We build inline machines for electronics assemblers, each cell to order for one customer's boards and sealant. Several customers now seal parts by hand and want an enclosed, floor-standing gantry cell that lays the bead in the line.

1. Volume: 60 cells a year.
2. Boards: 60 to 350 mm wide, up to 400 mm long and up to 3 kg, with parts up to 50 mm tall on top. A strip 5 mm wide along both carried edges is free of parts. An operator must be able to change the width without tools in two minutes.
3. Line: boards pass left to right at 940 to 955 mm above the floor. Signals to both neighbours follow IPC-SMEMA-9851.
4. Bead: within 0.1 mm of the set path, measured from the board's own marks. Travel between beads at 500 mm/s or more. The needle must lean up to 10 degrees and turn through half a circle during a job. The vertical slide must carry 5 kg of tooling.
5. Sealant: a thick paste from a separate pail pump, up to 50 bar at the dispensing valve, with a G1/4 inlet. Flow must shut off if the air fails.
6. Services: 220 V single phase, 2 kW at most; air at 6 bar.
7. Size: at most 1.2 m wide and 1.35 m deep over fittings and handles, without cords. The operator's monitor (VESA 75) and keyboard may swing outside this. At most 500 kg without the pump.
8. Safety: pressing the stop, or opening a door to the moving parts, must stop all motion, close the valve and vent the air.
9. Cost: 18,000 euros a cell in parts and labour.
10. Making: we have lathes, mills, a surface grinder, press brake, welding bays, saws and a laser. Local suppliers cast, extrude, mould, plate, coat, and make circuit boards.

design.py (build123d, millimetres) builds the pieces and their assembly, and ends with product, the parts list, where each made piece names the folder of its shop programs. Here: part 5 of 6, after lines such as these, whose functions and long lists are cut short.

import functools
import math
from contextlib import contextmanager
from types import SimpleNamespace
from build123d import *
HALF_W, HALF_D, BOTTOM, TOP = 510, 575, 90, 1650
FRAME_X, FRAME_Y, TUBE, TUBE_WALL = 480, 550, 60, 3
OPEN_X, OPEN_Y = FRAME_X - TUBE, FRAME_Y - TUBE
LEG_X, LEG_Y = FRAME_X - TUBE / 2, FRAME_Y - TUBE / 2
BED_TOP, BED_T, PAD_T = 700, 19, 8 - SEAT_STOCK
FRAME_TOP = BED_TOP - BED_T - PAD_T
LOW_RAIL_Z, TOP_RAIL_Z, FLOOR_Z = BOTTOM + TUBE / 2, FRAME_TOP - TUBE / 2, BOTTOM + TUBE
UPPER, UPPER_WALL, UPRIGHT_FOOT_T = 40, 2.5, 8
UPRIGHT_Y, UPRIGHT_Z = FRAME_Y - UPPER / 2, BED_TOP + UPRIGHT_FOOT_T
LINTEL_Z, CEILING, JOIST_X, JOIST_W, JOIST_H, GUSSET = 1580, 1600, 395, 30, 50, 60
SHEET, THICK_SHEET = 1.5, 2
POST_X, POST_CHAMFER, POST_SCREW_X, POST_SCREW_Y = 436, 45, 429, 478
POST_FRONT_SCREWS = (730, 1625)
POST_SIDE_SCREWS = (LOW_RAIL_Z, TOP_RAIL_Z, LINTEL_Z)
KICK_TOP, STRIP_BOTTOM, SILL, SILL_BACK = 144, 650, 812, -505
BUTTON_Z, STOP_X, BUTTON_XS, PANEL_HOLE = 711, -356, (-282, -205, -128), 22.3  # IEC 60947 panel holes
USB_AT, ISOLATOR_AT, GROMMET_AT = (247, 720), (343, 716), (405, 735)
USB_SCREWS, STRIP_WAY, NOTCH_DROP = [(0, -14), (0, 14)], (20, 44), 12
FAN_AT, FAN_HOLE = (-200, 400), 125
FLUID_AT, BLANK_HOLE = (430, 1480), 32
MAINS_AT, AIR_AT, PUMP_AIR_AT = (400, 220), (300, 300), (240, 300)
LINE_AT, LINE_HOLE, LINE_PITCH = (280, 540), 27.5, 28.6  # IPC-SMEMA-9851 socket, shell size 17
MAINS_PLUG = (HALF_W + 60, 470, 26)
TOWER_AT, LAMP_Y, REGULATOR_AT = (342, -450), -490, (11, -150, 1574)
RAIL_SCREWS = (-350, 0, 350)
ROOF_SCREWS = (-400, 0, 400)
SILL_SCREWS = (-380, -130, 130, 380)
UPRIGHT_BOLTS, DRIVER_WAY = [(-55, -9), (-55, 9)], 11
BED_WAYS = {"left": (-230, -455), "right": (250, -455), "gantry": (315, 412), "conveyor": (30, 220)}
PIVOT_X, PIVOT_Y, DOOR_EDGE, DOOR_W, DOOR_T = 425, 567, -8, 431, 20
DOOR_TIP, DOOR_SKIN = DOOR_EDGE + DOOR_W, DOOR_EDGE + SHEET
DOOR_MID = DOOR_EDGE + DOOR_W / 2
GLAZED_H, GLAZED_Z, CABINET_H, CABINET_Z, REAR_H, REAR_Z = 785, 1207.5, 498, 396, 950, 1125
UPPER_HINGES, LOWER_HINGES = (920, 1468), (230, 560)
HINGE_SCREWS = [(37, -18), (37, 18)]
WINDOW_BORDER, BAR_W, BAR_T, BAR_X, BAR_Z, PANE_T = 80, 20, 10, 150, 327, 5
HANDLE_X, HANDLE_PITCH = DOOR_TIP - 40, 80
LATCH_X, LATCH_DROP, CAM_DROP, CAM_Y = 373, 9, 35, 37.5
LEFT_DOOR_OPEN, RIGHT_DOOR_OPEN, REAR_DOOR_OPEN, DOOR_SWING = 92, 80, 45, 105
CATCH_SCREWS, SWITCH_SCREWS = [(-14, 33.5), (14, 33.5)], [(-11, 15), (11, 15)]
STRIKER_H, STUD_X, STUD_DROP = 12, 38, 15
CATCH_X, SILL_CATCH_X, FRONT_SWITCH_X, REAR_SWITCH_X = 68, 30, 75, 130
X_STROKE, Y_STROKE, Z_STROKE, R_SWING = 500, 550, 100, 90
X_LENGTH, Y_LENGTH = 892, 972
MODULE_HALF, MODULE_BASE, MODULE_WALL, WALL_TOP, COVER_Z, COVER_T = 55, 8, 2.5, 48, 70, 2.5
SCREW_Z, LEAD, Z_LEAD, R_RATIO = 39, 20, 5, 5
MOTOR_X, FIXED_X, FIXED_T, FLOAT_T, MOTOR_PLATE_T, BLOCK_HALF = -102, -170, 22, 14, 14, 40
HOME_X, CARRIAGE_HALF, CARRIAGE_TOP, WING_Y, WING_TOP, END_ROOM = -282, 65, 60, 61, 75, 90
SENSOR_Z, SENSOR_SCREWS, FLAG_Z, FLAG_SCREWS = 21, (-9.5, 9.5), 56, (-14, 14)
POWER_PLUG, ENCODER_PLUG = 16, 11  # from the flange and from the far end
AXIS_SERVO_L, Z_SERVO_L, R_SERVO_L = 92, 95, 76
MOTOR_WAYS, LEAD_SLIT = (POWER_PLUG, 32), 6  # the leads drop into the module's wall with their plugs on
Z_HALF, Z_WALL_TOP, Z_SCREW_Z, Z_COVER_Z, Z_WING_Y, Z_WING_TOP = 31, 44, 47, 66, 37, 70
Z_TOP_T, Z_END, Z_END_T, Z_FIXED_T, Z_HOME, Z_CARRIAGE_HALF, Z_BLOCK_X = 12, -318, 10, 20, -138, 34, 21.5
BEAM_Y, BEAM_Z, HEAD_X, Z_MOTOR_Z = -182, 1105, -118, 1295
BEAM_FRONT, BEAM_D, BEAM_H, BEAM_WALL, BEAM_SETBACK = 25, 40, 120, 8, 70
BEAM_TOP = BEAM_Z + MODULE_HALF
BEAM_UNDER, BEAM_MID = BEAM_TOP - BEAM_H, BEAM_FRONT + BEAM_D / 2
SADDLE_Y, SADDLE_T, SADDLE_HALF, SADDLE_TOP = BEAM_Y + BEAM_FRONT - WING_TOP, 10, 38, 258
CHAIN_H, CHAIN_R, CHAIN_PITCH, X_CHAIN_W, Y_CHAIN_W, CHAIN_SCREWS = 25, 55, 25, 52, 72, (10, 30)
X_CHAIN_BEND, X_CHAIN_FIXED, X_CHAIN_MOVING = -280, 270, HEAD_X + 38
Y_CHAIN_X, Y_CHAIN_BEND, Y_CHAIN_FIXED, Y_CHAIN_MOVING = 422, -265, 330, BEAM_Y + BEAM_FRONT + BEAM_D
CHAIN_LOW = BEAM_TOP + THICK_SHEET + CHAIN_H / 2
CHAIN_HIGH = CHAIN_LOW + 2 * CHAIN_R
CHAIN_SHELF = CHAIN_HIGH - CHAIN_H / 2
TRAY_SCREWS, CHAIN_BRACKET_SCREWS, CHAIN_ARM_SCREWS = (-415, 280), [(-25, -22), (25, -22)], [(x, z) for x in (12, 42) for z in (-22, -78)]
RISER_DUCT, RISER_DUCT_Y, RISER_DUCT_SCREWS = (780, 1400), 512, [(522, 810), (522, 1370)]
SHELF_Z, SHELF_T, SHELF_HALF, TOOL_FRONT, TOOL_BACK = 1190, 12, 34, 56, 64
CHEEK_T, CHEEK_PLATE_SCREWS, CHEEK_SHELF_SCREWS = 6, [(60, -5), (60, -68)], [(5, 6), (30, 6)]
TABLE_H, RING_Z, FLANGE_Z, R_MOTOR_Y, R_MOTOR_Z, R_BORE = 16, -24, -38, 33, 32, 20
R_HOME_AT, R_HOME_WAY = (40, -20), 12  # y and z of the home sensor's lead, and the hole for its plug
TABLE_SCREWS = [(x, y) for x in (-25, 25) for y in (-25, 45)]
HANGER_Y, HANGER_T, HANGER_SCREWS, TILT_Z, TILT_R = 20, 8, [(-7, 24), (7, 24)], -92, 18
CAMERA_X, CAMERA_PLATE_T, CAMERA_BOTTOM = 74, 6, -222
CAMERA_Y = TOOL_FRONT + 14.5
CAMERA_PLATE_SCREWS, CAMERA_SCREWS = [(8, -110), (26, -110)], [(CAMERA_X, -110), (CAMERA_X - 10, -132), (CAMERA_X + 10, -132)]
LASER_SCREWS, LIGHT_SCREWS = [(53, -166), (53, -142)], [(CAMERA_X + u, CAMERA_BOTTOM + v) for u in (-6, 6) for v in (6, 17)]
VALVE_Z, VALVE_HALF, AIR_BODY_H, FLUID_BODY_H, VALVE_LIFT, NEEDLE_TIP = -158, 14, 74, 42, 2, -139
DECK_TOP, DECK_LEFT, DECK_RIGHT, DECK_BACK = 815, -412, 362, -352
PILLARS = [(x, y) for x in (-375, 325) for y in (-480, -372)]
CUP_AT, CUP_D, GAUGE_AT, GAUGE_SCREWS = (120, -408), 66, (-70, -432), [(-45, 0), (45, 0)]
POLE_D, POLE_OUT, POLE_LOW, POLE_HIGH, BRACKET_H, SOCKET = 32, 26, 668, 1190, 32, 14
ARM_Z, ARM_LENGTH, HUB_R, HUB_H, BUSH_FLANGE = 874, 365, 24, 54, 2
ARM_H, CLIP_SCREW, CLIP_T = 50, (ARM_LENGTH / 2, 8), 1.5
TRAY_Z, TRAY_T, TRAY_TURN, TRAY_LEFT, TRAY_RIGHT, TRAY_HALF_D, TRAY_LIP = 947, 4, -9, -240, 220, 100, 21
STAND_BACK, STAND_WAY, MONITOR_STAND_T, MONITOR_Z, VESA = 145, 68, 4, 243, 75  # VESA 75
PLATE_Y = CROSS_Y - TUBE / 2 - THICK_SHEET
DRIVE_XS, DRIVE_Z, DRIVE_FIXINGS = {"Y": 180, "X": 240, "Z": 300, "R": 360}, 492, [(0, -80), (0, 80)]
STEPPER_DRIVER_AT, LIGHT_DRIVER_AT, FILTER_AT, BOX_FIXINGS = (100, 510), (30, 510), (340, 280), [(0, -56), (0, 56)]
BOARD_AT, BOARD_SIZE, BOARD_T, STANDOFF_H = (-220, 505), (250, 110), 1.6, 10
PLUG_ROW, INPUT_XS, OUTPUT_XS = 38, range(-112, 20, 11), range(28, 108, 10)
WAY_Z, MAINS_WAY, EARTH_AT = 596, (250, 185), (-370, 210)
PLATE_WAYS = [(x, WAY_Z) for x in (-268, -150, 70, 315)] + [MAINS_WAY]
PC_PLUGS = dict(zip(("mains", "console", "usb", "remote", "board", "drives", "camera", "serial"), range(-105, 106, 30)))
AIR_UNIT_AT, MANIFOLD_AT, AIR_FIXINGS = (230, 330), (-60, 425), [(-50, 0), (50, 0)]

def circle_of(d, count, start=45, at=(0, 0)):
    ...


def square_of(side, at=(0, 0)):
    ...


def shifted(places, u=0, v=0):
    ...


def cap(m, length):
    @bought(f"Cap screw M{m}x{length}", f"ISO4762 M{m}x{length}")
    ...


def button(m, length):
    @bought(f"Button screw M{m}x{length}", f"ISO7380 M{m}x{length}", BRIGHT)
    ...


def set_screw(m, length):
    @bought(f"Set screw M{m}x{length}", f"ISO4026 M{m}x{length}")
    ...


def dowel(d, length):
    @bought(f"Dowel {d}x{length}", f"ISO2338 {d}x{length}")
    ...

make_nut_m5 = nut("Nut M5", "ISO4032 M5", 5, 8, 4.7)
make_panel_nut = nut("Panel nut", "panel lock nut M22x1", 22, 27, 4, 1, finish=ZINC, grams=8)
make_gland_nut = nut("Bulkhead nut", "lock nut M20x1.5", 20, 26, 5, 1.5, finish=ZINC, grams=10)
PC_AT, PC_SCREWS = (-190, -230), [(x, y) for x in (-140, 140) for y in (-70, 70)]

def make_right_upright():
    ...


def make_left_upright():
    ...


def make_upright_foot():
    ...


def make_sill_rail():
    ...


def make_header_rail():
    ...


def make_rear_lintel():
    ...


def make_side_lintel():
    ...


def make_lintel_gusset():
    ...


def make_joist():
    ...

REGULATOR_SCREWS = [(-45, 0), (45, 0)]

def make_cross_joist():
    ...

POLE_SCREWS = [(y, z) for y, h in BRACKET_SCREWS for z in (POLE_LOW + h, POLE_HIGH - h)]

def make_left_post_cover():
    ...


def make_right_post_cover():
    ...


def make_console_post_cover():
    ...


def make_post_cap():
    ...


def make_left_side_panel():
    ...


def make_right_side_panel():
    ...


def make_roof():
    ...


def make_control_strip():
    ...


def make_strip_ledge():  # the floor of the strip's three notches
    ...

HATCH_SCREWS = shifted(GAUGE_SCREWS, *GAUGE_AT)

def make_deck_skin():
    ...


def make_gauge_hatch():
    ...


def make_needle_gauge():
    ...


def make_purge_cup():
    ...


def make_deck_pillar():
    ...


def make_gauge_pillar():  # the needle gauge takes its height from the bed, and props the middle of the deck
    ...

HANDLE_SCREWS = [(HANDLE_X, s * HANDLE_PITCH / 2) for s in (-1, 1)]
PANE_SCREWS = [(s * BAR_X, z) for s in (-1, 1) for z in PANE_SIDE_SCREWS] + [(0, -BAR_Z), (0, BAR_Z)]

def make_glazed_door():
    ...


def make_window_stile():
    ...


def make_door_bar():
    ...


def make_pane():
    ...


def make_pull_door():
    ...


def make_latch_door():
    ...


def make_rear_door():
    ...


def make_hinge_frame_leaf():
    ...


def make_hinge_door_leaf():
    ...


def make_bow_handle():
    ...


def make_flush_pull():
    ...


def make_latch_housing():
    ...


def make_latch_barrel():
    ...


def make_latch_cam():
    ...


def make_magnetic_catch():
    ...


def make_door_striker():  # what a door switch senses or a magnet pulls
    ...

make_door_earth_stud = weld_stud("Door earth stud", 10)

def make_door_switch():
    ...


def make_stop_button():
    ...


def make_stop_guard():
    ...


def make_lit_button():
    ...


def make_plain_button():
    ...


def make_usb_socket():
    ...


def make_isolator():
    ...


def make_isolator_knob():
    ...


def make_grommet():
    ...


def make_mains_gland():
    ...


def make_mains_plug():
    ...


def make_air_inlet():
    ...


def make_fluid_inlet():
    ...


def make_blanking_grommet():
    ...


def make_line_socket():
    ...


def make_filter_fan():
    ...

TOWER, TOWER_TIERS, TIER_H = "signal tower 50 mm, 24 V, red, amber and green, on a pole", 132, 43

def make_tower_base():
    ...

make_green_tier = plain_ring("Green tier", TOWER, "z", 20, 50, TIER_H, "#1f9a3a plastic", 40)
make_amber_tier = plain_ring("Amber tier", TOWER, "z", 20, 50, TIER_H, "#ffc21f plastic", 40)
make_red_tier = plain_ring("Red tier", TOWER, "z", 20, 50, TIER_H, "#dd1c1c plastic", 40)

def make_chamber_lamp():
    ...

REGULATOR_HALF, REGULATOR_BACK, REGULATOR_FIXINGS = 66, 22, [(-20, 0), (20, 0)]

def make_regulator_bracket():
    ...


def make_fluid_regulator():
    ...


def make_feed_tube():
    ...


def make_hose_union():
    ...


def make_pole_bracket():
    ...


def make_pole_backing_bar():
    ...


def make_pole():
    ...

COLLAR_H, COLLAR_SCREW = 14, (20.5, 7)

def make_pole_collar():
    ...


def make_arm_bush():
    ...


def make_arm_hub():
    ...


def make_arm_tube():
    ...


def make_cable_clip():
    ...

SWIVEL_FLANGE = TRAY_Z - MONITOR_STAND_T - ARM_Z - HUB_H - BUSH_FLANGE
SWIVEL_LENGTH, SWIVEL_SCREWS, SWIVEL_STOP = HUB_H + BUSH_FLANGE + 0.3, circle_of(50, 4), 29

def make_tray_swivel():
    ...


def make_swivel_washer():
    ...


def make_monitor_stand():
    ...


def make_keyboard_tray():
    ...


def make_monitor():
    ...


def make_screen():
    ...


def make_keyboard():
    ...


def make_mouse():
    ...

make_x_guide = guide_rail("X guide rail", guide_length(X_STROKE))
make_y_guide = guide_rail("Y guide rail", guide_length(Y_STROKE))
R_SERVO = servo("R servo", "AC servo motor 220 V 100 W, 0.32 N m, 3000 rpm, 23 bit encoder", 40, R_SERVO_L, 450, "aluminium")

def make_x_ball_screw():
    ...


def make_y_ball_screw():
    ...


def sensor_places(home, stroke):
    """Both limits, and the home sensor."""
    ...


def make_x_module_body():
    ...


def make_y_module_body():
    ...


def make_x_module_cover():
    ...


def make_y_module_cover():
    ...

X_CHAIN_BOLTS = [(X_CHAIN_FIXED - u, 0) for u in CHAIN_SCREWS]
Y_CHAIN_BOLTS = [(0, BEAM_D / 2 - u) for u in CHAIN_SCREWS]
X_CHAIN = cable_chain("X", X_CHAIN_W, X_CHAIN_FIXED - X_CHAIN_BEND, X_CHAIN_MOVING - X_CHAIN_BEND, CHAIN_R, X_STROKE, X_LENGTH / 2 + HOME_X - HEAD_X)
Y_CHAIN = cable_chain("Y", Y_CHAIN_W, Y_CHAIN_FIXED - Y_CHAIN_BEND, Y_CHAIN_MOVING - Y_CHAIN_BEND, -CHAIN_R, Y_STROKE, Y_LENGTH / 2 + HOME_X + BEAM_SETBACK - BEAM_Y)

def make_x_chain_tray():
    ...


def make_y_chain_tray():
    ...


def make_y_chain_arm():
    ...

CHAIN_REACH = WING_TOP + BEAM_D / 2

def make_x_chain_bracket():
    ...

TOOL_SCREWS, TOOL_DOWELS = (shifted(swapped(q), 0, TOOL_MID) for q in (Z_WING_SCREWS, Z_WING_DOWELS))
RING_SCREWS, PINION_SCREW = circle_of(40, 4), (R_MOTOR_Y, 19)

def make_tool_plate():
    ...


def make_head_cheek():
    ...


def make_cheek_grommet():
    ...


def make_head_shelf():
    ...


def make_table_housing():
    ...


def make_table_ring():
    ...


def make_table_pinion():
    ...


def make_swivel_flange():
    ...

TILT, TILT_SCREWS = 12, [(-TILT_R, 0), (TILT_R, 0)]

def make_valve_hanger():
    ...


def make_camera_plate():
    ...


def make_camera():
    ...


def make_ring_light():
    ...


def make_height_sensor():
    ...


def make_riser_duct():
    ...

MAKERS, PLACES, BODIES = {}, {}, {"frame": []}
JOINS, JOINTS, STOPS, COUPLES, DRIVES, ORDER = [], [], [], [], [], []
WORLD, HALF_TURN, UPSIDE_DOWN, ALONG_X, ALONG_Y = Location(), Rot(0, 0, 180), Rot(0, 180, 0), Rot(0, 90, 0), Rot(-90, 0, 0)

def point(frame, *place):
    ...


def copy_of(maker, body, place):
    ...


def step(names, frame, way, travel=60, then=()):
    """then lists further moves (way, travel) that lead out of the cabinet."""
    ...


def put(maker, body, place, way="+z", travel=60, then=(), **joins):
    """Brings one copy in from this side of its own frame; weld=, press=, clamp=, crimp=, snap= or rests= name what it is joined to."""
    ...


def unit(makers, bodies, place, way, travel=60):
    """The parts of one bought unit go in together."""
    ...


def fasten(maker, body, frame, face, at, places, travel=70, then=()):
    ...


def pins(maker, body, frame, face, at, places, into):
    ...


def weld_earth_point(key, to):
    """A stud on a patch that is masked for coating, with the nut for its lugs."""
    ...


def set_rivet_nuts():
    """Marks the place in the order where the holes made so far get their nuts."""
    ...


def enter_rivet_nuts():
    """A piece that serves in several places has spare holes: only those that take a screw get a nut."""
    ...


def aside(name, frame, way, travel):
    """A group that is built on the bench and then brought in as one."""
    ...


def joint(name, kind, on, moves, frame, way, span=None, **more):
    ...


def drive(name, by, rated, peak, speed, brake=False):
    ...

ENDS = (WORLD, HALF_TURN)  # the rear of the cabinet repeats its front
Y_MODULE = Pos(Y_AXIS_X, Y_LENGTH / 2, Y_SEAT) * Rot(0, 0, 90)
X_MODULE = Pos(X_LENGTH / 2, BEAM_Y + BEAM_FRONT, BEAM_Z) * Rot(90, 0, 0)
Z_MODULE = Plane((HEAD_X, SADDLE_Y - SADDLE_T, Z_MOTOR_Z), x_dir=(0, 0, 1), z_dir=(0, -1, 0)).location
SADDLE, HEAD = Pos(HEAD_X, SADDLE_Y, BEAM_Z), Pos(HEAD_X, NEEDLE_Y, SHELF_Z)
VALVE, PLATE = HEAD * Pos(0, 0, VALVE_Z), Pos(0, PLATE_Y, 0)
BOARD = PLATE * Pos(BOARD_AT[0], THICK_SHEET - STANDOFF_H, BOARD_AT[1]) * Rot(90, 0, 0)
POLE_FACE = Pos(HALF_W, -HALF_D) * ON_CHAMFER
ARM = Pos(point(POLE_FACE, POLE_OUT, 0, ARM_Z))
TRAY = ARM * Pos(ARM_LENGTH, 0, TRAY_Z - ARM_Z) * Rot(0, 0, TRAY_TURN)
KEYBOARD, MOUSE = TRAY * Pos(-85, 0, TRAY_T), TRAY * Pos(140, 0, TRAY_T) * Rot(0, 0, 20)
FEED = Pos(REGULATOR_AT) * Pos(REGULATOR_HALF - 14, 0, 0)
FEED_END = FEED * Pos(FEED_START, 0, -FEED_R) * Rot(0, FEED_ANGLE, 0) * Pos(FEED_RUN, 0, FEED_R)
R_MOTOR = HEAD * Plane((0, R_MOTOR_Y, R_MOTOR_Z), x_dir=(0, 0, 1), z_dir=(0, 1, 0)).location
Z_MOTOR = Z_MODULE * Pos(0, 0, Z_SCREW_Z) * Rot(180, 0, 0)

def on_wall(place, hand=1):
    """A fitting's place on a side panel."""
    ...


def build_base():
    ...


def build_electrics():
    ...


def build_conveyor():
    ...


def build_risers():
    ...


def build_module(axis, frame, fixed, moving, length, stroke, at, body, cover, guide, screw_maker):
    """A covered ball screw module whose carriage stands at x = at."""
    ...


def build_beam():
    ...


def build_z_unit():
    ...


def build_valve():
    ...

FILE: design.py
def build_head():
    put(make_tool_plate, "head", HEAD, "-y")
    fasten(cap(4, 16), "head", HEAD, "-y", TOOL_FRONT, TOOL_SCREWS)
    with aside("camera", HEAD, "-y", 80):
        put(make_camera_plate, "head", HEAD)
        put(make_camera, "head", HEAD * Pos(CAMERA_X, CAMERA_Y, 0), "+y")
        fasten(cap(3, 10), "head", HEAD, "-y", TOOL_FRONT - CAMERA_PLATE_T, CAMERA_SCREWS)
        put(make_ring_light, "head", HEAD * Pos(CAMERA_X, CAMERA_Y, CAMERA_BOTTOM), "-z")
        fasten(cap(3, 10), "head", HEAD, "-y", TOOL_FRONT - CAMERA_PLATE_T, LIGHT_SCREWS)
        put(make_height_sensor, "head", HEAD * Pos(CAMERA_X - 18, 0, 0), "-x")
        fasten(cap(3, 25), "head", HEAD, "-x", CAMERA_X - 38, LASER_SCREWS)
    fasten(cap(4, 12), "head", HEAD, "-y", TOOL_FRONT - CAMERA_PLATE_T, CAMERA_PLATE_SCREWS)
    joint("R", "hinge", "head", "swivel", HEAD, "+z", [-R_SWING, R_SWING])
    joint("R rotor", "hinge", "head", "R rotor", R_MOTOR, "+x")
    with aside("rotary table", HEAD, "-y", 120):
        put(make_head_shelf, "head", HEAD)
        table = [copy_of(make_table_housing, "head", HEAD), copy_of(make_table_ring, "swivel", HEAD), copy_of(make_table_pinion, "R rotor", HEAD * Pos(0, R_MOTOR_Y, 0))]
        step(table, HEAD, "-z")
        fasten(cap(4, 20), "head", HEAD, "+z", SHELF_T, TABLE_SCREWS)
        motor = unit(R_SERVO, ("head", "R rotor", "head"), R_MOTOR, "+x")[:2]
        fasten(set_screw(4, 5), "R rotor", HEAD, "+x", 9, [PINION_SCREW])
        fasten(cap(4, 14), "head", R_MOTOR, "+x", 7, circle_of(46, 2), 100)
        for face, x, out in (("+x", SHELF_HALF, SHELF_HALF + CHEEK_T), ("-x", -SHELF_HALF - CHEEK_T, -SHELF_HALF - CHEEK_T)):
            cheek = put(make_head_cheek, "head", HEAD * Pos(x, 0, 0), face)
            if x > 0:
                put(make_cheek_grommet, "head", HEAD * Pos(x, *R_HOME_AT), face, 15, snap=cheek)
            fasten(button(4, 12), "head", HEAD, face, out, CHEEK_SHELF_SCREWS)
        with aside("hanger", HEAD, "-z", 40):
            put(make_swivel_flange, "swivel", HEAD * Pos(0, 0, FLANGE_Z))
            hanger = put(make_valve_hanger, "swivel", HEAD * Pos(0, 0, TILT_Z), "-z")
            fasten(cap(4, 16), "swivel", HEAD, "+z", RING_Z - 6, HANGER_SCREWS)
            pins(dowel(4, 12), "swivel", HEAD, "-y", HANGER_Y + 7, [(0, TILT_Z)], hanger)
        fasten(cap(4, 20), "swivel", HEAD, "-z", FLANGE_Z, RING_SCREWS, 110)
    for face, s in (("+x", 1), ("-x", -1)):
        fasten(button(4, 12), "head", HEAD, face, s * (SHELF_HALF + CHEEK_T), CHEEK_PLATE_SCREWS, 30)
    COUPLES.append({"follows": "R rotor", "drive": "R", "ratio": -R_RATIO, "between": [table[2], table[1]], "unit": True})
    drive("R", motor, 1.4, 4.2, 720)
    with aside("valve", HEAD, "-y", 80):
        build_valve()
    fasten(cap(4, 12), "swivel", HEAD, "-y", VALVE_HALF, shifted(TILT_SCREWS, 0, TILT_Z))


def build_upper_frame():
    joist_z = CEILING + JOIST_H / 2
    with aside("upper frame", WORLD, "+z", 750):
        for k, (end, other) in enumerate((ENDS, ENDS[::-1])):
            with aside(f"upper side {k + 1}", end, "+x", 100):
                near = put(make_right_upright, "frame", end * Pos(LEG_X, -UPRIGHT_Y, UPRIGHT_Z))
                lintel = put(make_side_lintel, "frame", end * Pos(FRAME_X - UPPER / 2, 0, LINTEL_Z), "+y", weld=near)
                far = put(make_left_upright, "frame", other * Pos(-LEG_X, -UPRIGHT_Y, UPRIGHT_Z), "-y", weld=lintel)
                for post, y in ((near, -UPRIGHT_Y), (far, UPRIGHT_Y)):
                    put(make_upright_foot, "frame", end * Pos(LEG_X, y, BED_TOP), "-z", weld=post)
                    corner = Pos(FRAME_X - UPPER / 2, y, LINTEL_Z - UPPER / 2) * ENDS[y > 0] * Pos(0, UPPER / 2, 0)
                    put(make_lintel_gusset, "frame", end * corner, "-z", weld=[post, lintel])
            if k == 0:
                sill = put(make_sill_rail, "frame", Pos(0, -UPRIGHT_Y, SILL - THICK_SHEET - UPPER / 2), "-x", weld=near)
                header = put(make_header_rail, "frame", Pos(0, JOIST_W / 2 - FRAME_Y, joist_z), "-x", weld=near)
                rear = put(make_rear_lintel, "frame", HALF_TURN * Pos(0, -UPRIGHT_Y, LINTEL_Z), "+x", weld=far)
        JOINS.extend([[sill, far, "weld"], [header, far, "weld"], [rear, near, "weld"]])
        joists = [put(make_joist, "frame", Pos(x, 0, joist_z), weld=[header, rear]) for x in (-JOIST_X, JOIST_X)]
        put(make_cross_joist, "frame", Pos(0, REGULATOR_AT[1], joist_z), weld=joists)
        weld_earth_point("sill", sill)
        weld_earth_point("joist", joists[1])
        set_rivet_nuts()
    for end in ENDS:
        fasten(cap(6, 20), "frame", end, "+z", UPRIGHT_Z, [(s * (LEG_X + x), y - UPRIGHT_Y) for s in (-1, 1) for x, y in UPRIGHT_BOLTS], 130)
    put(make_chamber_lamp, "frame", Pos(0, LAMP_Y, CEILING), "-z")
    fasten(button(4, 12), "frame", WORLD, "-z", CEILING - 2, [(-JOIST_X, LAMP_Y), (JOIST_X, LAMP_Y)])
    at = Pos(REGULATOR_AT)
    put(make_regulator_bracket, "frame", at, "-z")
    fasten(button(5, 16), "frame", at, "-z", CEILING - REGULATOR_AT[2] - 3, REGULATOR_SCREWS)
    regulator = put(make_fluid_regulator, "frame", at, "-y")
    fasten(button(5, 10), "frame", at, "+y", REGULATOR_BACK + 3, REGULATOR_FIXINGS)
    tube = put(make_feed_tube, "frame", FEED, "+x", 20, crimp=regulator)  # each end is gripped by a compression fitting's ferrule
    put(make_hose_union, "frame", FEED_END, "+x", 20, crimp=tube)
    for end, x, z in ((WORLD, FRONT_SWITCH_X, CEILING), (HALF_TURN, REAR_SWITCH_X, LINTEL_Z - UPPER / 2)):
        for s in (-1, 1):
            at = end * Pos(s * x, -FRAME_Y, z) * UPSIDE_DOWN
            put(make_door_switch, "frame", at)
            fasten(cap(4, 25), "frame", at, "+z", 12, SWITCH_SCREWS)


def lay_chain(axis, makers, place):
    """The bend of a drag chain travels at half the speed of its axis."""
    slide, loop, middle = next(j for j in JOINTS if j["name"] == axis), f"{axis} chain loop", f"{axis} chain middle"
    unit(makers, (slide["on"], loop, middle, slide["moves"]), place, "+z")
    for name, on, ratio in ((loop, slide["on"], 0.5), (middle, loop, 0.25)):  # the links roll through the bend and carry the cables
        joint(name, "slide", on, name, place, "+x", [end * ratio for end in slide["range"]])
        COUPLES.append({"follows": name, "drive": axis, "ratio": ratio, "cable": True})


def lay_chains():
    top, middle, floor = Pos(0, BEAM_Y + BEAM_MID, BEAM_TOP), CHAIN_LOW + CHAIN_R, THICK_SHEET + 2
    put(make_x_chain_tray, "beam", top, "+y", 80)
    fasten(button(3, 8), "beam", top, "+z", THICK_SHEET, [(x, 0) for x in TRAY_SCREWS])
    lay_chain("X", X_CHAIN, Pos(X_CHAIN_BEND, BEAM_Y + BEAM_MID, middle))
    fasten(button(4, 10), "beam", top, "+z", floor, X_CHAIN_BOLTS)
    bracket = Pos(HEAD_X, SADDLE_Y, CHAIN_SHELF)
    with aside("X chain bracket", bracket, "+x", 100):
        put(make_x_chain_bracket, "saddle", bracket)
        set_rivet_nuts()
    fasten(button(4, 10), "saddle", bracket, "+y", THICK_SHEET, CHAIN_BRACKET_SCREWS, 30)
    fasten(button(4, 12), "saddle", bracket, "+z", 2, [(X_CHAIN_MOVING - HEAD_X - u, CHAIN_REACH) for u in CHAIN_SCREWS])
    arm = Pos(Y_CHAIN_X, FRAME_Y - UPPER, CHAIN_SHELF)
    put(make_y_chain_arm, "frame", arm, "-y")
    set_rivet_nuts()
    fasten(button(5, 12), "frame", arm, "-y", -THICK_SHEET, CHAIN_ARM_SCREWS)
    put(make_y_chain_tray, "beam", top * Pos(Y_CHAIN_X, 0, 0))
    lay_chain("Y", Y_CHAIN, Pos(Y_CHAIN_X, Y_CHAIN_BEND, middle) * Rot(0, 0, 90))
    fasten(button(4, 10), "beam", top, "+z", floor, shifted(Y_CHAIN_BOLTS, Y_CHAIN_X), 40)
    fasten(button(4, 12), "frame", WORLD, "+z", CHAIN_SHELF + 2, [(Y_CHAIN_X, Y_CHAIN_FIXED - u) for u in CHAIN_SCREWS])


def build_pole():
    """Pole and swinging arm, on the post cover that carries them."""
    low, high = POLE_FACE * Pos(POLE_OUT, 0, POLE_LOW), POLE_FACE * Pos(POLE_OUT, 0, POLE_HIGH) * Rot(180, 0, 0)
    with aside("console pole", POLE_FACE, "+x", 60):
        put(make_pole_bracket, "frame", low)
        pole = put(make_pole, "frame", low * Pos(0, 0, BRACKET_H - SOCKET))
        collar = ARM * Pos(0, 0, -BUSH_FLANGE - COLLAR_H) * Rot(0, 0, -70)
        put(make_pole_collar, "frame", collar, travel=330, clamp=pole)
        fasten(cap(4, 16), "frame", collar, "+x", 6, [COLLAR_SCREW])
        with aside("console arm", WORLD, "+z", 320):
            tube = put(make_arm_tube, "console arm", ARM * Pos(0, 0, HUB_H / 2))
            places = (ARM * Pos(0, 0, HUB_H) * UPSIDE_DOWN, ARM * Pos(ARM_LENGTH, 0, 0))
            hubs = [put(make_arm_hub, "console arm", at, "+x", weld=tube) for at in places]
            for hub, at in zip(hubs, places):
                put(make_arm_bush, "console arm", at * Pos(0, 0, HUB_H) * UPSIDE_DOWN, "-z", press=hub)
            clip = ARM * Pos(*CLIP_SCREW, (HUB_H - ARM_H) / 2)
            put(make_cable_clip, "console arm", clip, "-z")
            fasten(button(4, 8), "console arm", clip, "-z", -CLIP_T, [(0, 0)])
        put(make_pole_bracket, "frame", high, "-z")
        for at in (low, high):
            fasten(set_screw(5, 6), "frame", at, "+y", POLE_D / 2 + 6, [(0, BRACKET_H - SOCKET / 2)])
    put(make_pole_backing_bar, "frame", POLE_FACE * Pos(-SHEET, 0, POLE_LOW), "-x", 100)
    fasten(button(6, 16), "frame", POLE_FACE, "-x", -SHEET - 4, POLE_SCREWS, 100)
    joint("console arm", "hinge", "frame", "console arm", ARM, "+z", [-90, 42], holds_by="hand")


def fit_posts():
    for end, hand, maker in ((WORLD, -1, make_left_post_cover), (HALF_TURN, -1, make_left_post_cover), (HALF_TURN, 1, make_right_post_cover), (WORLD, 1, make_console_post_cover)):
        corner = end * Pos(hand * HALF_W, -HALF_D, 0)
        with aside(f"corner post {len(PLACES.get('Post cap', [])) + 1}", end, (hand, 0, 0), 120):
            cover = put(maker, "frame", corner)
            put(make_post_cap, "frame", corner * Pos(0, 0, TOP + SHEET / 2) * (WORLD if hand > 0 else UPSIDE_DOWN), (0, 0, hand), weld=cover)
            if maker is make_console_post_cover:
                build_pole()
        fasten(button(4, 12), "frame", end, "-y", -FRAME_Y - SHEET, [(hand * POST_SCREW_X, z) for z in POST_FRONT_SCREWS[end is HALF_TURN :]])
        fasten(button(4, 12), "frame", end, "+x" if hand > 0 else "-x", hand * (FRAME_X + SHEET), [(-POST_SCREW_Y, z) for z in POST_SIDE_SCREWS])


def fit_front():
    deck = Pos(0, 0, DECK_TOP)
    fasten(make_deck_pillar, "frame", WORLD, "+z", BED_TOP, PILLARS, 130, [("-y", 250)])
    fasten(make_gauge_pillar, "frame", WORLD, "+z", BED_TOP, HATCH_SCREWS, 130, [("-y", 250)])
    put(make_needle_gauge, "frame", deck * Pos(*GAUGE_AT, -SHEET), "+z", 40, [("-y", 250)])
    skin = put(make_deck_skin, "frame", deck, "+z", 40)
    fasten(button(4, 8), "frame", deck, "+z", 0, PILLARS, 30)
    put(make_gauge_hatch, "frame", deck * Pos(*GAUGE_AT), "+z", 40, [("-y", 250)])
    fasten(button(4, 25), "frame", deck, "+z", 1, HATCH_SCREWS, 40)
    put(make_purge_cup, "frame", deck * Pos(*CUP_AT), rests=skin)
    face = Pos(0, -HALF_D, 0)
    with aside("control strip", WORLD, "-y", 100):
        strip = put(make_control_strip, "frame", face * Pos(0, 0, SILL))
        put(make_strip_ledge, "frame", face * Pos(0, 0, SILL - NOTCH_DROP), "+y", 80, weld=strip)
        weld_earth_point("strip", strip)
        for maker, x in ((make_stop_guard, STOP_X), (make_stop_button, STOP_X), *zip((make_lit_button, make_lit_button, make_plain_button), BUTTON_XS)):
            put(maker, "frame", face * Pos(x, 0, BUTTON_Z), "-y", 90)
        at = face * Pos(ISOLATOR_AT[0], 0, ISOLATOR_AT[1])
        parts = unit((make_isolator, make_isolator_knob), ("frame", "isolator knob"), at, "-y")
        joint("isolator", "hinge", "frame", "isolator knob", at, "-y", [0, 90], holds_by=parts)
        fasten(make_panel_nut, "frame", face, "+y", THICK_SHEET, [(x, BUTTON_Z) for x in (STOP_X, *BUTTON_XS)] + [ISOLATOR_AT])
        put(make_grommet, "frame", face * Pos(GROMMET_AT[0], 0, GROMMET_AT[1]), "-y", snap=strip)
        put(make_usb_socket, "frame", face * Pos(USB_AT[0], 0, USB_AT[1]), "+y")
        fasten(button(3, 8), "frame", face, "-y", 0, shifted(USB_SCREWS, *USB_AT))
    fasten(button(4, 12), "frame", WORLD, "+z", SILL, [(x, -UPRIGHT_Y) for x in SILL_SCREWS])
    catches = [Pos(s * SILL_CATCH_X, DOOR_T - HALF_D, SILL - THICK_SHEET) for s in (-1, 1)]
    catches += [end * Pos(s * CATCH_X, SHEET - HALF_D, z) * UPSIDE_DOWN for end, z in ((WORLD, FRAME_TOP - TUBE), (HALF_TURN, FRAME_TOP - TUBE), (HALF_TURN, LINTEL_Z - UPPER / 2)) for s in (-1, 1)]
    for at in catches:
        put(make_magnetic_catch, "frame", at, "-y")
        fasten(button(4, 16), "frame", at, "+z", 2, CATCH_SCREWS)


def door_frame(hand, angle):
    return Pos(hand * PIVOT_X, -PIVOT_Y, 0) * Rot(0, 0, hand * angle)


@contextmanager
def hung_door(name, maker, end, hand, z, hinges, angle, catch, **more):
    """Welds the hinges to a door, lets the caller dress it, and hangs it. hand is 1 for the right door of a pair."""
    flip = UPSIDE_DOWN if hand > 0 else WORLD
    pivot, swung = end * door_frame(hand, 0), end * door_frame(hand, angle)
    joint(name, "hinge", "frame", name, pivot * Pos(0, 0, z), (0, 0, hand), [-angle, DOOR_SWING - angle], holds_by="hand", **more)
    with aside(name, end, "-y", 80):
        door = put(maker, name, swung * Pos(0, 0, z) * flip)
        for h in hinges:
            at = Pos(0, 0, h) * flip
            leaves = step([copy_of(make_hinge_door_leaf, name, swung * at), copy_of(make_hinge_frame_leaf, "frame", pivot * at)], swung * flip * Rot(0, 0, angle), (1, 0.1, 0), 80)
            JOINS.append([leaves[0], door, "weld"])
        earth = [(-hand * STUD_X, hinges[0] - STUD_DROP)]
        JOINS.append([*fasten(make_door_earth_stud, name, swung, "+y", DOOR_SKIN, earth, 15), door, "weld"])
        yield door, swung * Pos(0, 0, z) * flip
        fasten(make_nut_m5, name, swung, "+y", DOOR_SKIN + 1, earth, 15)
    for h in hinges:
        fasten(button(5, 16), "frame", pivot * Pos(0, 0, h) * flip, "+x", 8, HINGE_SCREWS, 40, [("+x", 300), ("-y", 500)] if angle else [("+y", 120), ("-x", 200)])
    STOPS.append({"joint": name, "at": -angle, "between": [door, f"Magnetic catch-{catch}"]})


def weld_striker(body, door, frame, hand, from_middle, high):
    put(make_door_striker, body, frame * Pos(PIVOT_X - from_middle, DOOR_SKIN, -hand * high), "+y", weld=door)


def hang_doors():
    bar_y = DOOR_SKIN + BAR_T / 2
    for k, (side, hand, angle) in enumerate((("left", -1, LEFT_DOOR_OPEN), ("right", 1, RIGHT_DOOR_OPEN))):
        name = f"{side} glazed door"
        with hung_door(name, make_glazed_door, WORLD, hand, GLAZED_Z, UPPER_HINGES, angle, 1 + k) as (door, at):
            for maker, x, z in ((make_door_bar, 0, -BAR_Z), (make_door_bar, 0, BAR_Z), (make_window_stile, -BAR_X, 0), (make_window_stile, BAR_X, 0)):
                put(maker, name, at * Pos(DOOR_MID + x, bar_y, z), "+y", weld=door)
            weld_striker(name, door, at, hand, FRONT_SWITCH_X, CEILING - 10 - GLAZED_Z)
            weld_striker(name, door, at, hand, SILL_CATCH_X, 2 * SHEET + 0.5 + (STRIKER_H - GLAZED_H) / 2)
            set_rivet_nuts()
            pane = at * Pos(DOOR_MID, DOOR_SKIN + BAR_T, 0)
            put(make_pane, name, pane, "+y")
            fasten(button(3, 12), name, pane, "+y", PANE_T, PANE_SCREWS)
            put(make_bow_handle, name, at * Pos(HANDLE_X, DOOR_EDGE, 0), "-y")
            fasten(button(5, 10), name, at, "+y", DOOR_SKIN, HANDLE_SCREWS)
        name = f"upper rear door {k + 1}"
        with hung_door(name, make_rear_door, HALF_TURN, hand, REAR_Z, UPPER_HINGES, REAR_DOOR_OPEN, 7 + k) as (door, at):
            put(make_door_bar, name, at * Pos(DOOR_MID, bar_y, -hand * 95), "+y", weld=door)
            weld_striker(name, door, at, hand, REAR_SWITCH_X, LINTEL_Z - UPPER / 2 - 10 - REAR_Z)
            put(make_flush_pull, name, at * Pos(LATCH_X, DOOR_EDGE, 0), "-y", snap=door)
    for k, (side, end) in enumerate(zip(("front", "rear"), ENDS)):
        name = f"{side} pull door"
        with hung_door(name, make_pull_door, end, -1, CABINET_Z, LOWER_HINGES, 0, 3 + 2 * k, after={f"{side} latch": 90, f"{side} latch door": 90}) as (door, at):
            put(make_flush_pull, name, at * Pos(LATCH_X, DOOR_EDGE, -LATCH_DROP), "-y", snap=door)
        name, latch = f"{side} latch door", f"{side} latch"
        with hung_door(name, make_latch_door, end, 1, CABINET_Z, LOWER_HINGES, 0, 4 + 2 * k, after={latch: 90}) as (door, at):
            housing = at * Pos(LATCH_X, DOOR_EDGE, LATCH_DROP) * UPSIDE_DOWN
            spindle = housing * Pos(0, 0, -CAM_DROP)
            parts = step([copy_of(make_latch_housing, name, housing), copy_of(make_latch_barrel, latch, spindle)], housing, "-y")
            JOINS.append([parts[0], door, "snap"])
        put(make_latch_cam, latch, spindle * Pos(0, CAM_Y - DOOR_EDGE, 0), "+y", 120, [("+x", 520)])
        fasten(button(5, 10), latch, spindle, "+y", CAM_Y - DOOR_EDGE + 3, [(0, 0)], 120, [("+x", 520)])
        joint(latch, "hinge", name, latch, spindle, "+y", [0, 90], holds_by=parts)

def close_cabinet():
    put(make_riser_duct, "frame", Pos(OPEN_X, RISER_DUCT_Y, 0), "-x", 380, [("+y", 450)])
    fasten(button(4, 12), "frame", WORLD, "-x", OPEN_X - 2, RISER_DUCT_SCREWS, 400, [("+y", 450)])
    for hand, maker in ((-1, make_left_side_panel), (1, make_right_side_panel)):
        with aside(maker.title.lower(), WORLD, (hand, 0, 0), 100):
            panel = put(maker, "frame", Pos(hand * HALF_W, 0, 0))
            weld_earth_point(("panel", hand), panel)
            set_rivet_nuts()
            put(make_filter_fan, "frame", on_wall(FAN_AT, hand), "-y", 70, snap=panel)
            put(make_line_socket, "frame", on_wall(LINE_AT, hand), "-y")
            fasten(button(3, 12), "frame", on_wall(LINE_AT, hand), "-y", -2.5, square_of(LINE_PITCH))
            if hand > 0:
                fittings = ((make_mains_gland, MAINS_AT), (make_air_inlet, AIR_AT), (make_air_inlet, PUMP_AIR_AT), (make_fluid_inlet, FLUID_AT))
                for fitting, at in fittings:
                    put(fitting, "frame", on_wall(at), "-y")
                fasten(make_gland_nut, "frame", WORLD, "-x", HALF_W - SHEET, [at for _, at in fittings])
            else:
                put(make_blanking_grommet, "frame", on_wall(FLUID_AT, hand), "+y", snap=panel)
        fasten(button(5, 12), "frame", ENDS[hand < 0], "+x", FRAME_X + SHEET, [(y, LOW_RAIL_Z) for y in RAIL_SCREWS])
        fasten(button(5, 12), "frame", WORLD, "+z", CEILING + SHEET, [(hand * (FRAME_X - UPPER / 2), y) for y in RAIL_SCREWS])
    put(make_mains_plug, "frame", Pos(MAINS_PLUG))
    with aside("roof", WORLD, "+z", 80):
        weld_earth_point("roof", put(make_roof, "frame", Pos(0, 0, TOP)))
        tower = Pos(*TOWER_AT, TOP + SHEET)
        tiers = [copy_of(m, "frame", tower * Pos(0, 0, TOWER_TIERS + k * TIER_H)) for k, m in enumerate((make_green_tier, make_amber_tier, make_red_tier))]
        step([copy_of(make_tower_base, "frame", tower), *tiers], WORLD, "+z")
        fasten(make_gland_nut, "frame", WORLD, "-z", TOP, [TOWER_AT])
    fasten(button(5, 12), "frame", WORLD, "+z", TOP + SHEET, [(s * JOIST_X, y) for s in (-1, 1) for y in ROOF_SCREWS])


def build_console():
    swivel = TRAY * Pos(0, 0, -MONITOR_STAND_T - SWIVEL_FLANGE)
    swing = round(180 - math.degrees(math.asin((HUB_R + 3) / SWIVEL_STOP)))
    joint("console tray", "hinge", "console arm", "console", swivel, "+z", [-swing - TRAY_TURN, swing - TRAY_TURN], holds_by="hand")
    pivot = put(make_tray_swivel, "console", swivel, travel=70)
    pin = put(dowel(6, 24), "console", swivel * Pos(SWIVEL_STOP, 0, SWIVEL_FLANGE - 24.5), press=pivot)
    STOPS.extend({"joint": "console tray", "at": s * swing - TRAY_TURN, "between": [pin, "Arm hub-2"]} for s in (-1, 1))
    put(make_swivel_washer, "console", swivel * Pos(0, 0, -SWIVEL_LENGTH), "-z")
    fasten(button(6, 16), "console", swivel, "-z", -SWIVEL_LENGTH - 3, [(0, 0)])
    put(make_monitor_stand, "console", TRAY)
    tray = put(make_keyboard_tray, "console", TRAY)
    fasten(button(5, 16), "console", TRAY, "+z", TRAY_T, SWIVEL_SCREWS)
    unit((make_monitor, make_screen), ("console", "console"), TRAY * Pos(0, STAND_BACK, MONITOR_Z), "-y")
    fasten(button(4, 12), "console", TRAY, "+y", STAND_BACK + MONITOR_STAND_T, square_of(VESA, (0, MONITOR_Z)))
    put(make_keyboard, "console", KEYBOARD, rests=tray)
    put(make_mouse, "console", MOUSE, rests=tray)


def build_machine():
    build_base()
    build_electrics()
    build_conveyor()
    build_risers()
    build_module("Y", Y_MODULE, "frame", "beam", Y_LENGTH, Y_STROKE, BEAM_Y - BEAM_SETBACK - Y_LENGTH / 2, make_y_module_body, make_y_module_cover, make_y_guide, make_y_ball_screw)
    build_beam()
    build_module("X", X_MODULE, "beam", "saddle", X_LENGTH, X_STROKE, HEAD_X - X_LENGTH / 2, make_x_module_body, make_x_module_cover, make_x_guide, make_x_ball_screw)
    build_z_unit()
    build_head()
    build_upper_frame()
    lay_chains()
    fit_posts()
    fit_front()
    hang_doors()
    close_cabinet()
    build_console()
    enter_rivet_nuts()


# ================================================================ cables, air tubes and hoses
CABLES = []
POWER, ENCODER, SHEATH, CONTROL, AIR, EARTH = "#e2711d plastic", "#2f8f4e plastic", "black rubber", "#8b8e91 plastic", "#1559d6 plastic", "#b4c41c plastic"


def cable(d, finish, *route):
    """A route lists corners (x, y, z) or (x, y, z, radius); a body's name hands the corners after it to that body."""
    body, corners = "frame", []
    for item in route:
        if isinstance(item, str):
            body = item
        else:
            corners.append((body, Vector(*item[:3]), item[3] if len(item) > 3 else 3.2 * d))
    legs = [b[1] - a[1] for a, b in zip(corners, corners[1:])]
    ways = [leg.normalized() for leg in legs]
    wanted = [0, *[c[2] * math.tan(math.radians(a.get_angle(b)) / 2) for c, a, b in zip(corners[1:], ways, ways[1:])], 0]
    room = [1, *[leg.length / max(a + b, leg.length) for leg, a, b in zip(legs, wanted, wanted[1:])], 1]
    through = []
    for k, (body, at, _) in enumerate(corners):
        for way, side in ((ways[max(k - 1, 0)], -1), (ways[min(k, len(ways) - 1)], 1)):
            place = [round(v, 2) for v in at + way * side * wanted[k] * min(room[k : k + 2])]
            if not through or math.dist(place, through[-1][1]) > 0.5:
                through.append([body, place, [round(v, 4) + 0 for v in way]])
    CABLES.append({"d": d, "finish": finish, "through": through})


def lane(route, offset):
    """The route of one cable that lies beside a bundle's middle line, by this offset at its start."""
    spots, offset = [Vector(*c[:3]) for c in route if not isinstance(c, str)], Vector(offset)
    ways = [(b - a).normalized() for a, b in zip(spots, spots[1:])]
    moved = []
    for at, a, b in zip(spots, ways[:1] + ways, ways + ways[-1:]):
        mitre = (a + b).normalized()
        moved.append(at + offset - a * (offset.dot(mitre) / a.dot(mitre)))
        offset -= mitre * (2 * offset.dot(mitre))
    return [c if isinstance(c, str) else (*moved.pop(0), *c[3:]) for c in route]


def from_board(x, y, out=24):
    """Out of a plug on the IO board."""
    return [point(BOARD, x, y, BOARD_T), point(BOARD, x, y, out)]


def behind_plate(x, row, y):
    """From a plug on the IO board, through the way above it, to the depth y behind the plate."""
    way, plugs = (PLATE_WAYS[0], INPUT_XS) if x in INPUT_XS else (PLATE_WAYS[1], OUTPUT_XS)
    start, across_way = from_board(x, row * PLUG_ROW, 34 - 6 * row), way[0] + 0.7 * (x - (plugs[0] + plugs[-1]) / 2)
    return [*start, (across_way, start[1][1], WAY_Z - 12 * row), (across_way, y, WAY_Z - 12 * row)]


def from_front(x, z, depth, y):
    """Out of a plug on the front of a unit on the plate, to the depth y."""
    return [(x, PLATE_Y - depth, z), (x, y, z)]


def from_drive(axis, plug, y):
    return from_front(DRIVE_XS[axis], DRIVE_Z + 29 * plug, 150, y)


def from_pc(plug, y, side=0):
    x, z = PC_AT[0] + PC_PLUGS[plug] + side, FLOOR_Z + THICK_SHEET + 50
    return [(x, PC_AT[1] + 113, z), (x, y, z)]


def over_to(route, x=None, y=None, z=None):
    """The route with one more corner, which keeps the coordinates that aren't given."""
    return [*route, tuple(old if new is None else new for old, new in zip(route[-1], (x, y, z)))]


def wire_gantry():
    x, y, turn_x, turn_y, chain_y, exit_x = BED_WAYS["gantry"][0], 408, 338, -72, BEAM_Y + BEAM_MID, HEAD_X + 70
    front, left = Y_CHAIN_BEND - CHAIN_R, X_CHAIN_BEND - CHAIN_R
    riser, duct, over_bed = [(x, PLATE_Y, WAY_Z), (x, y, WAY_Z)], (OPEN_X - 44, RISER_DUCT_Y + 5), BED_TOP + 35
    y_chain = [(x, y, over_bed), (*duct, over_bed), (*duct, CHAIN_HIGH), (duct[0], 450, CHAIN_HIGH), (Y_CHAIN_X, 370, CHAIN_HIGH), (Y_CHAIN_X, Y_CHAIN_FIXED, CHAIN_HIGH), "Y chain loop",
               (Y_CHAIN_X, front, CHAIN_HIGH, 70), (Y_CHAIN_X, front, CHAIN_LOW, 70), "Y chain middle", (Y_CHAIN_X, (Y_CHAIN_BEND + Y_CHAIN_MOVING) / 2, CHAIN_LOW), "beam", (Y_CHAIN_X, turn_y, CHAIN_LOW)]
    x_chain = [(turn_x, turn_y, CHAIN_LOW), (turn_x, chain_y, CHAIN_LOW), (X_CHAIN_FIXED, chain_y, CHAIN_LOW), "X chain loop",
               (left, chain_y, CHAIN_LOW, 70), (left, chain_y, CHAIN_HIGH, 70), "X chain middle", ((X_CHAIN_BEND + X_CHAIN_MOVING) / 2, chain_y, CHAIN_HIGH),
               "saddle", (exit_x, chain_y, CHAIN_HIGH), (exit_x, chain_y, TOP)]
    on_riser, on_beam, on_saddle, thick, thin = len(riser), len(riser + y_chain), -1, -3.5, 2.5

    def harness(start, across_chain, layer, until):
        path = lane(riser + y_chain + x_chain, (across_chain, 0, layer))
        return over_to(start, x=path[0][0], z=path[0][2]) + path[1:until]

    def arch(route, top, drop):
        return [*route, (*route[-1][:2], top, 70), (*drop, top, 70)]

    for k, finish in enumerate((POWER, ENCODER)):
        inside = [(MOTOR_WAYS[1], 34), (AXIS_SERVO_L - ENCODER_PLUG - 6.5, 34)] if k else [(POWER_PLUG, 40)]
        plug, *onward = [point(Y_MODULE, MOTOR_X + u, v, SCREW_Z) for u, v in inside]
        route = harness(from_drive("Y", 1 - 2 * k, -80 - 7 * k), 21, 9 - 19 * k, on_riser)
        cable(6, finish, *over_to(route, None, *plug[1:]), plug, *onward)
        plug, *onward = [point(X_MODULE, MOTOR_X + u, v, SCREW_Z) for u, v in inside]
        route = harness(from_drive("X", 1 - 2 * k, -94 - 7 * k), 27, 3.3 - 6.6 * k, on_beam)
        cable(6, finish, *over_to(over_to(route, z=CHAIN_LOW + 48 + 7 * k), *plug[:2]), plug, *onward)
        plug = point(Z_MOTOR, Z_SERVO_L - ENCODER_PLUG + 6.5, 35, 0) if k else point(Z_MOTOR, POWER_PLUG, 40, 0)
        route = arch(harness(from_drive("Z", 1 - 2 * k, -80 - 7 * k), -13 + 6.5 * k, thick, on_saddle), Z_MOTOR_Z + 115 + 7 * k, (plug[0] + 45 * (1 - k), plug[1]))
        cable(6, finish, *(route if k else over_to(route, z=plug[2])), plug)
        plug = point(R_MOTOR, R_SERVO_L - ENCODER_PLUG if k else POWER_PLUG, 30, 0)
        route = arch(harness(from_drive("R", 1 - 2 * k, -108 - 7 * k), 13 + 6.5 * k, thick, on_saddle), 1416 + 7 * k, (plug[0] + 40 - 15 * k, plug[1]))
        cable(5, finish, *route, "head", over_to(route, z=plug[2])[-1], plug)
    plug = point(HEAD, CAMERA_X, CAMERA_Y, -82)
    route = harness(over_to(over_to(over_to(from_pc("camera", -90), z=330), x=40), x=140, y=-125), 0, thick, on_saddle)
    cable(6, SHEATH, *arch(route, 1409, plug[:2]), "head", plug)
    plug = point(HEAD, CAMERA_X + 24, CAMERA_Y, CAMERA_BOTTOM)
    cable(4, SHEATH, *arch(harness(from_front(*LIGHT_DRIVER_AT, 86, -132), 6.5, thick, on_saddle), 1412, plug[:2]), "head", plug)
    plug, outlet = point(SADDLE, 0, 28, 222), point(PLATE, AIR_UNIT_AT[0] - 25, THICK_SHEET + 56, AIR_UNIT_AT[1])
    route = harness(over_to([outlet], y=300), -19.5, thick, on_saddle)
    cable(6, AIR, *over_to(over_to(route, z=plug[2]), x=plug[0]), plug)

    def thin_lead(start, k, until):
        return harness(start, -19 + 3.6 * k, thin, until)

    def signal(plug_x, k, until, row=1):
        return thin_lead(behind_plate(plug_x, row, 310 + 4 * k), k, until)

    for k, (at_y, at_x, at_z) in enumerate(zip(sensor_places(HOME_X, Y_STROKE), sensor_places(HOME_X, X_STROKE), sensor_places(Z_HOME, Z_STROKE))):
        beside = MODULE_HALF + 3 + 3.2 * k
        route = over_to(signal(INPUT_XS[k], k, on_riser), z=over_bed)
        cable(3, CONTROL, *route, *[point(Y_MODULE, *q) for q in ((HOME_X + 90, beside, 2), (at_y, beside, 2), (at_y, beside, SENSOR_Z - 5))])
        plug = point(X_MODULE, at_x + 4, MODULE_HALF + 10, SENSOR_Z - 3.2 + 3.2 * k)
        route = over_to(over_to(signal(INPUT_XS[3 + k], 3 + k, on_beam + 1), y=plug[1]), x=plug[0] + 20)
        cable(3, CONTROL, *route, plug)
        plug = point(Z_MODULE, at_z, Z_HALF + 13, SENSOR_Z - 3.2 + 3.2 * k)
        cable(3, SHEATH, *over_to(arch(signal(INPUT_XS[6 + k], 6 + k, on_saddle), 1440, (plug[0] - 12, plug[1])), z=plug[2]), plug)
    plug, outside = (point(HEAD, u, *R_HOME_AT) for u in (7, SHELF_HALF + CHEEK_T + 12))
    cable(3, SHEATH, *arch(signal(INPUT_XS[9], 9, on_saddle), 1434, outside[:2]), "head", outside, plug)
    plug = point(SADDLE, 40, 10, 250)
    cable(3, SHEATH, *arch(signal(OUTPUT_XS[4], 10, on_saddle, row=-1), 1388, plug[:2]), plug)
    plug = point(HEAD, CAMERA_X - 24, 58, -130)
    route = thin_lead(over_to(over_to(over_to(from_pc("serial", -100), z=320), x=40), x=140, y=-138), 11, on_saddle)
    cable(3, SHEATH, *arch(route, 1430, plug[:2]), "head", plug)
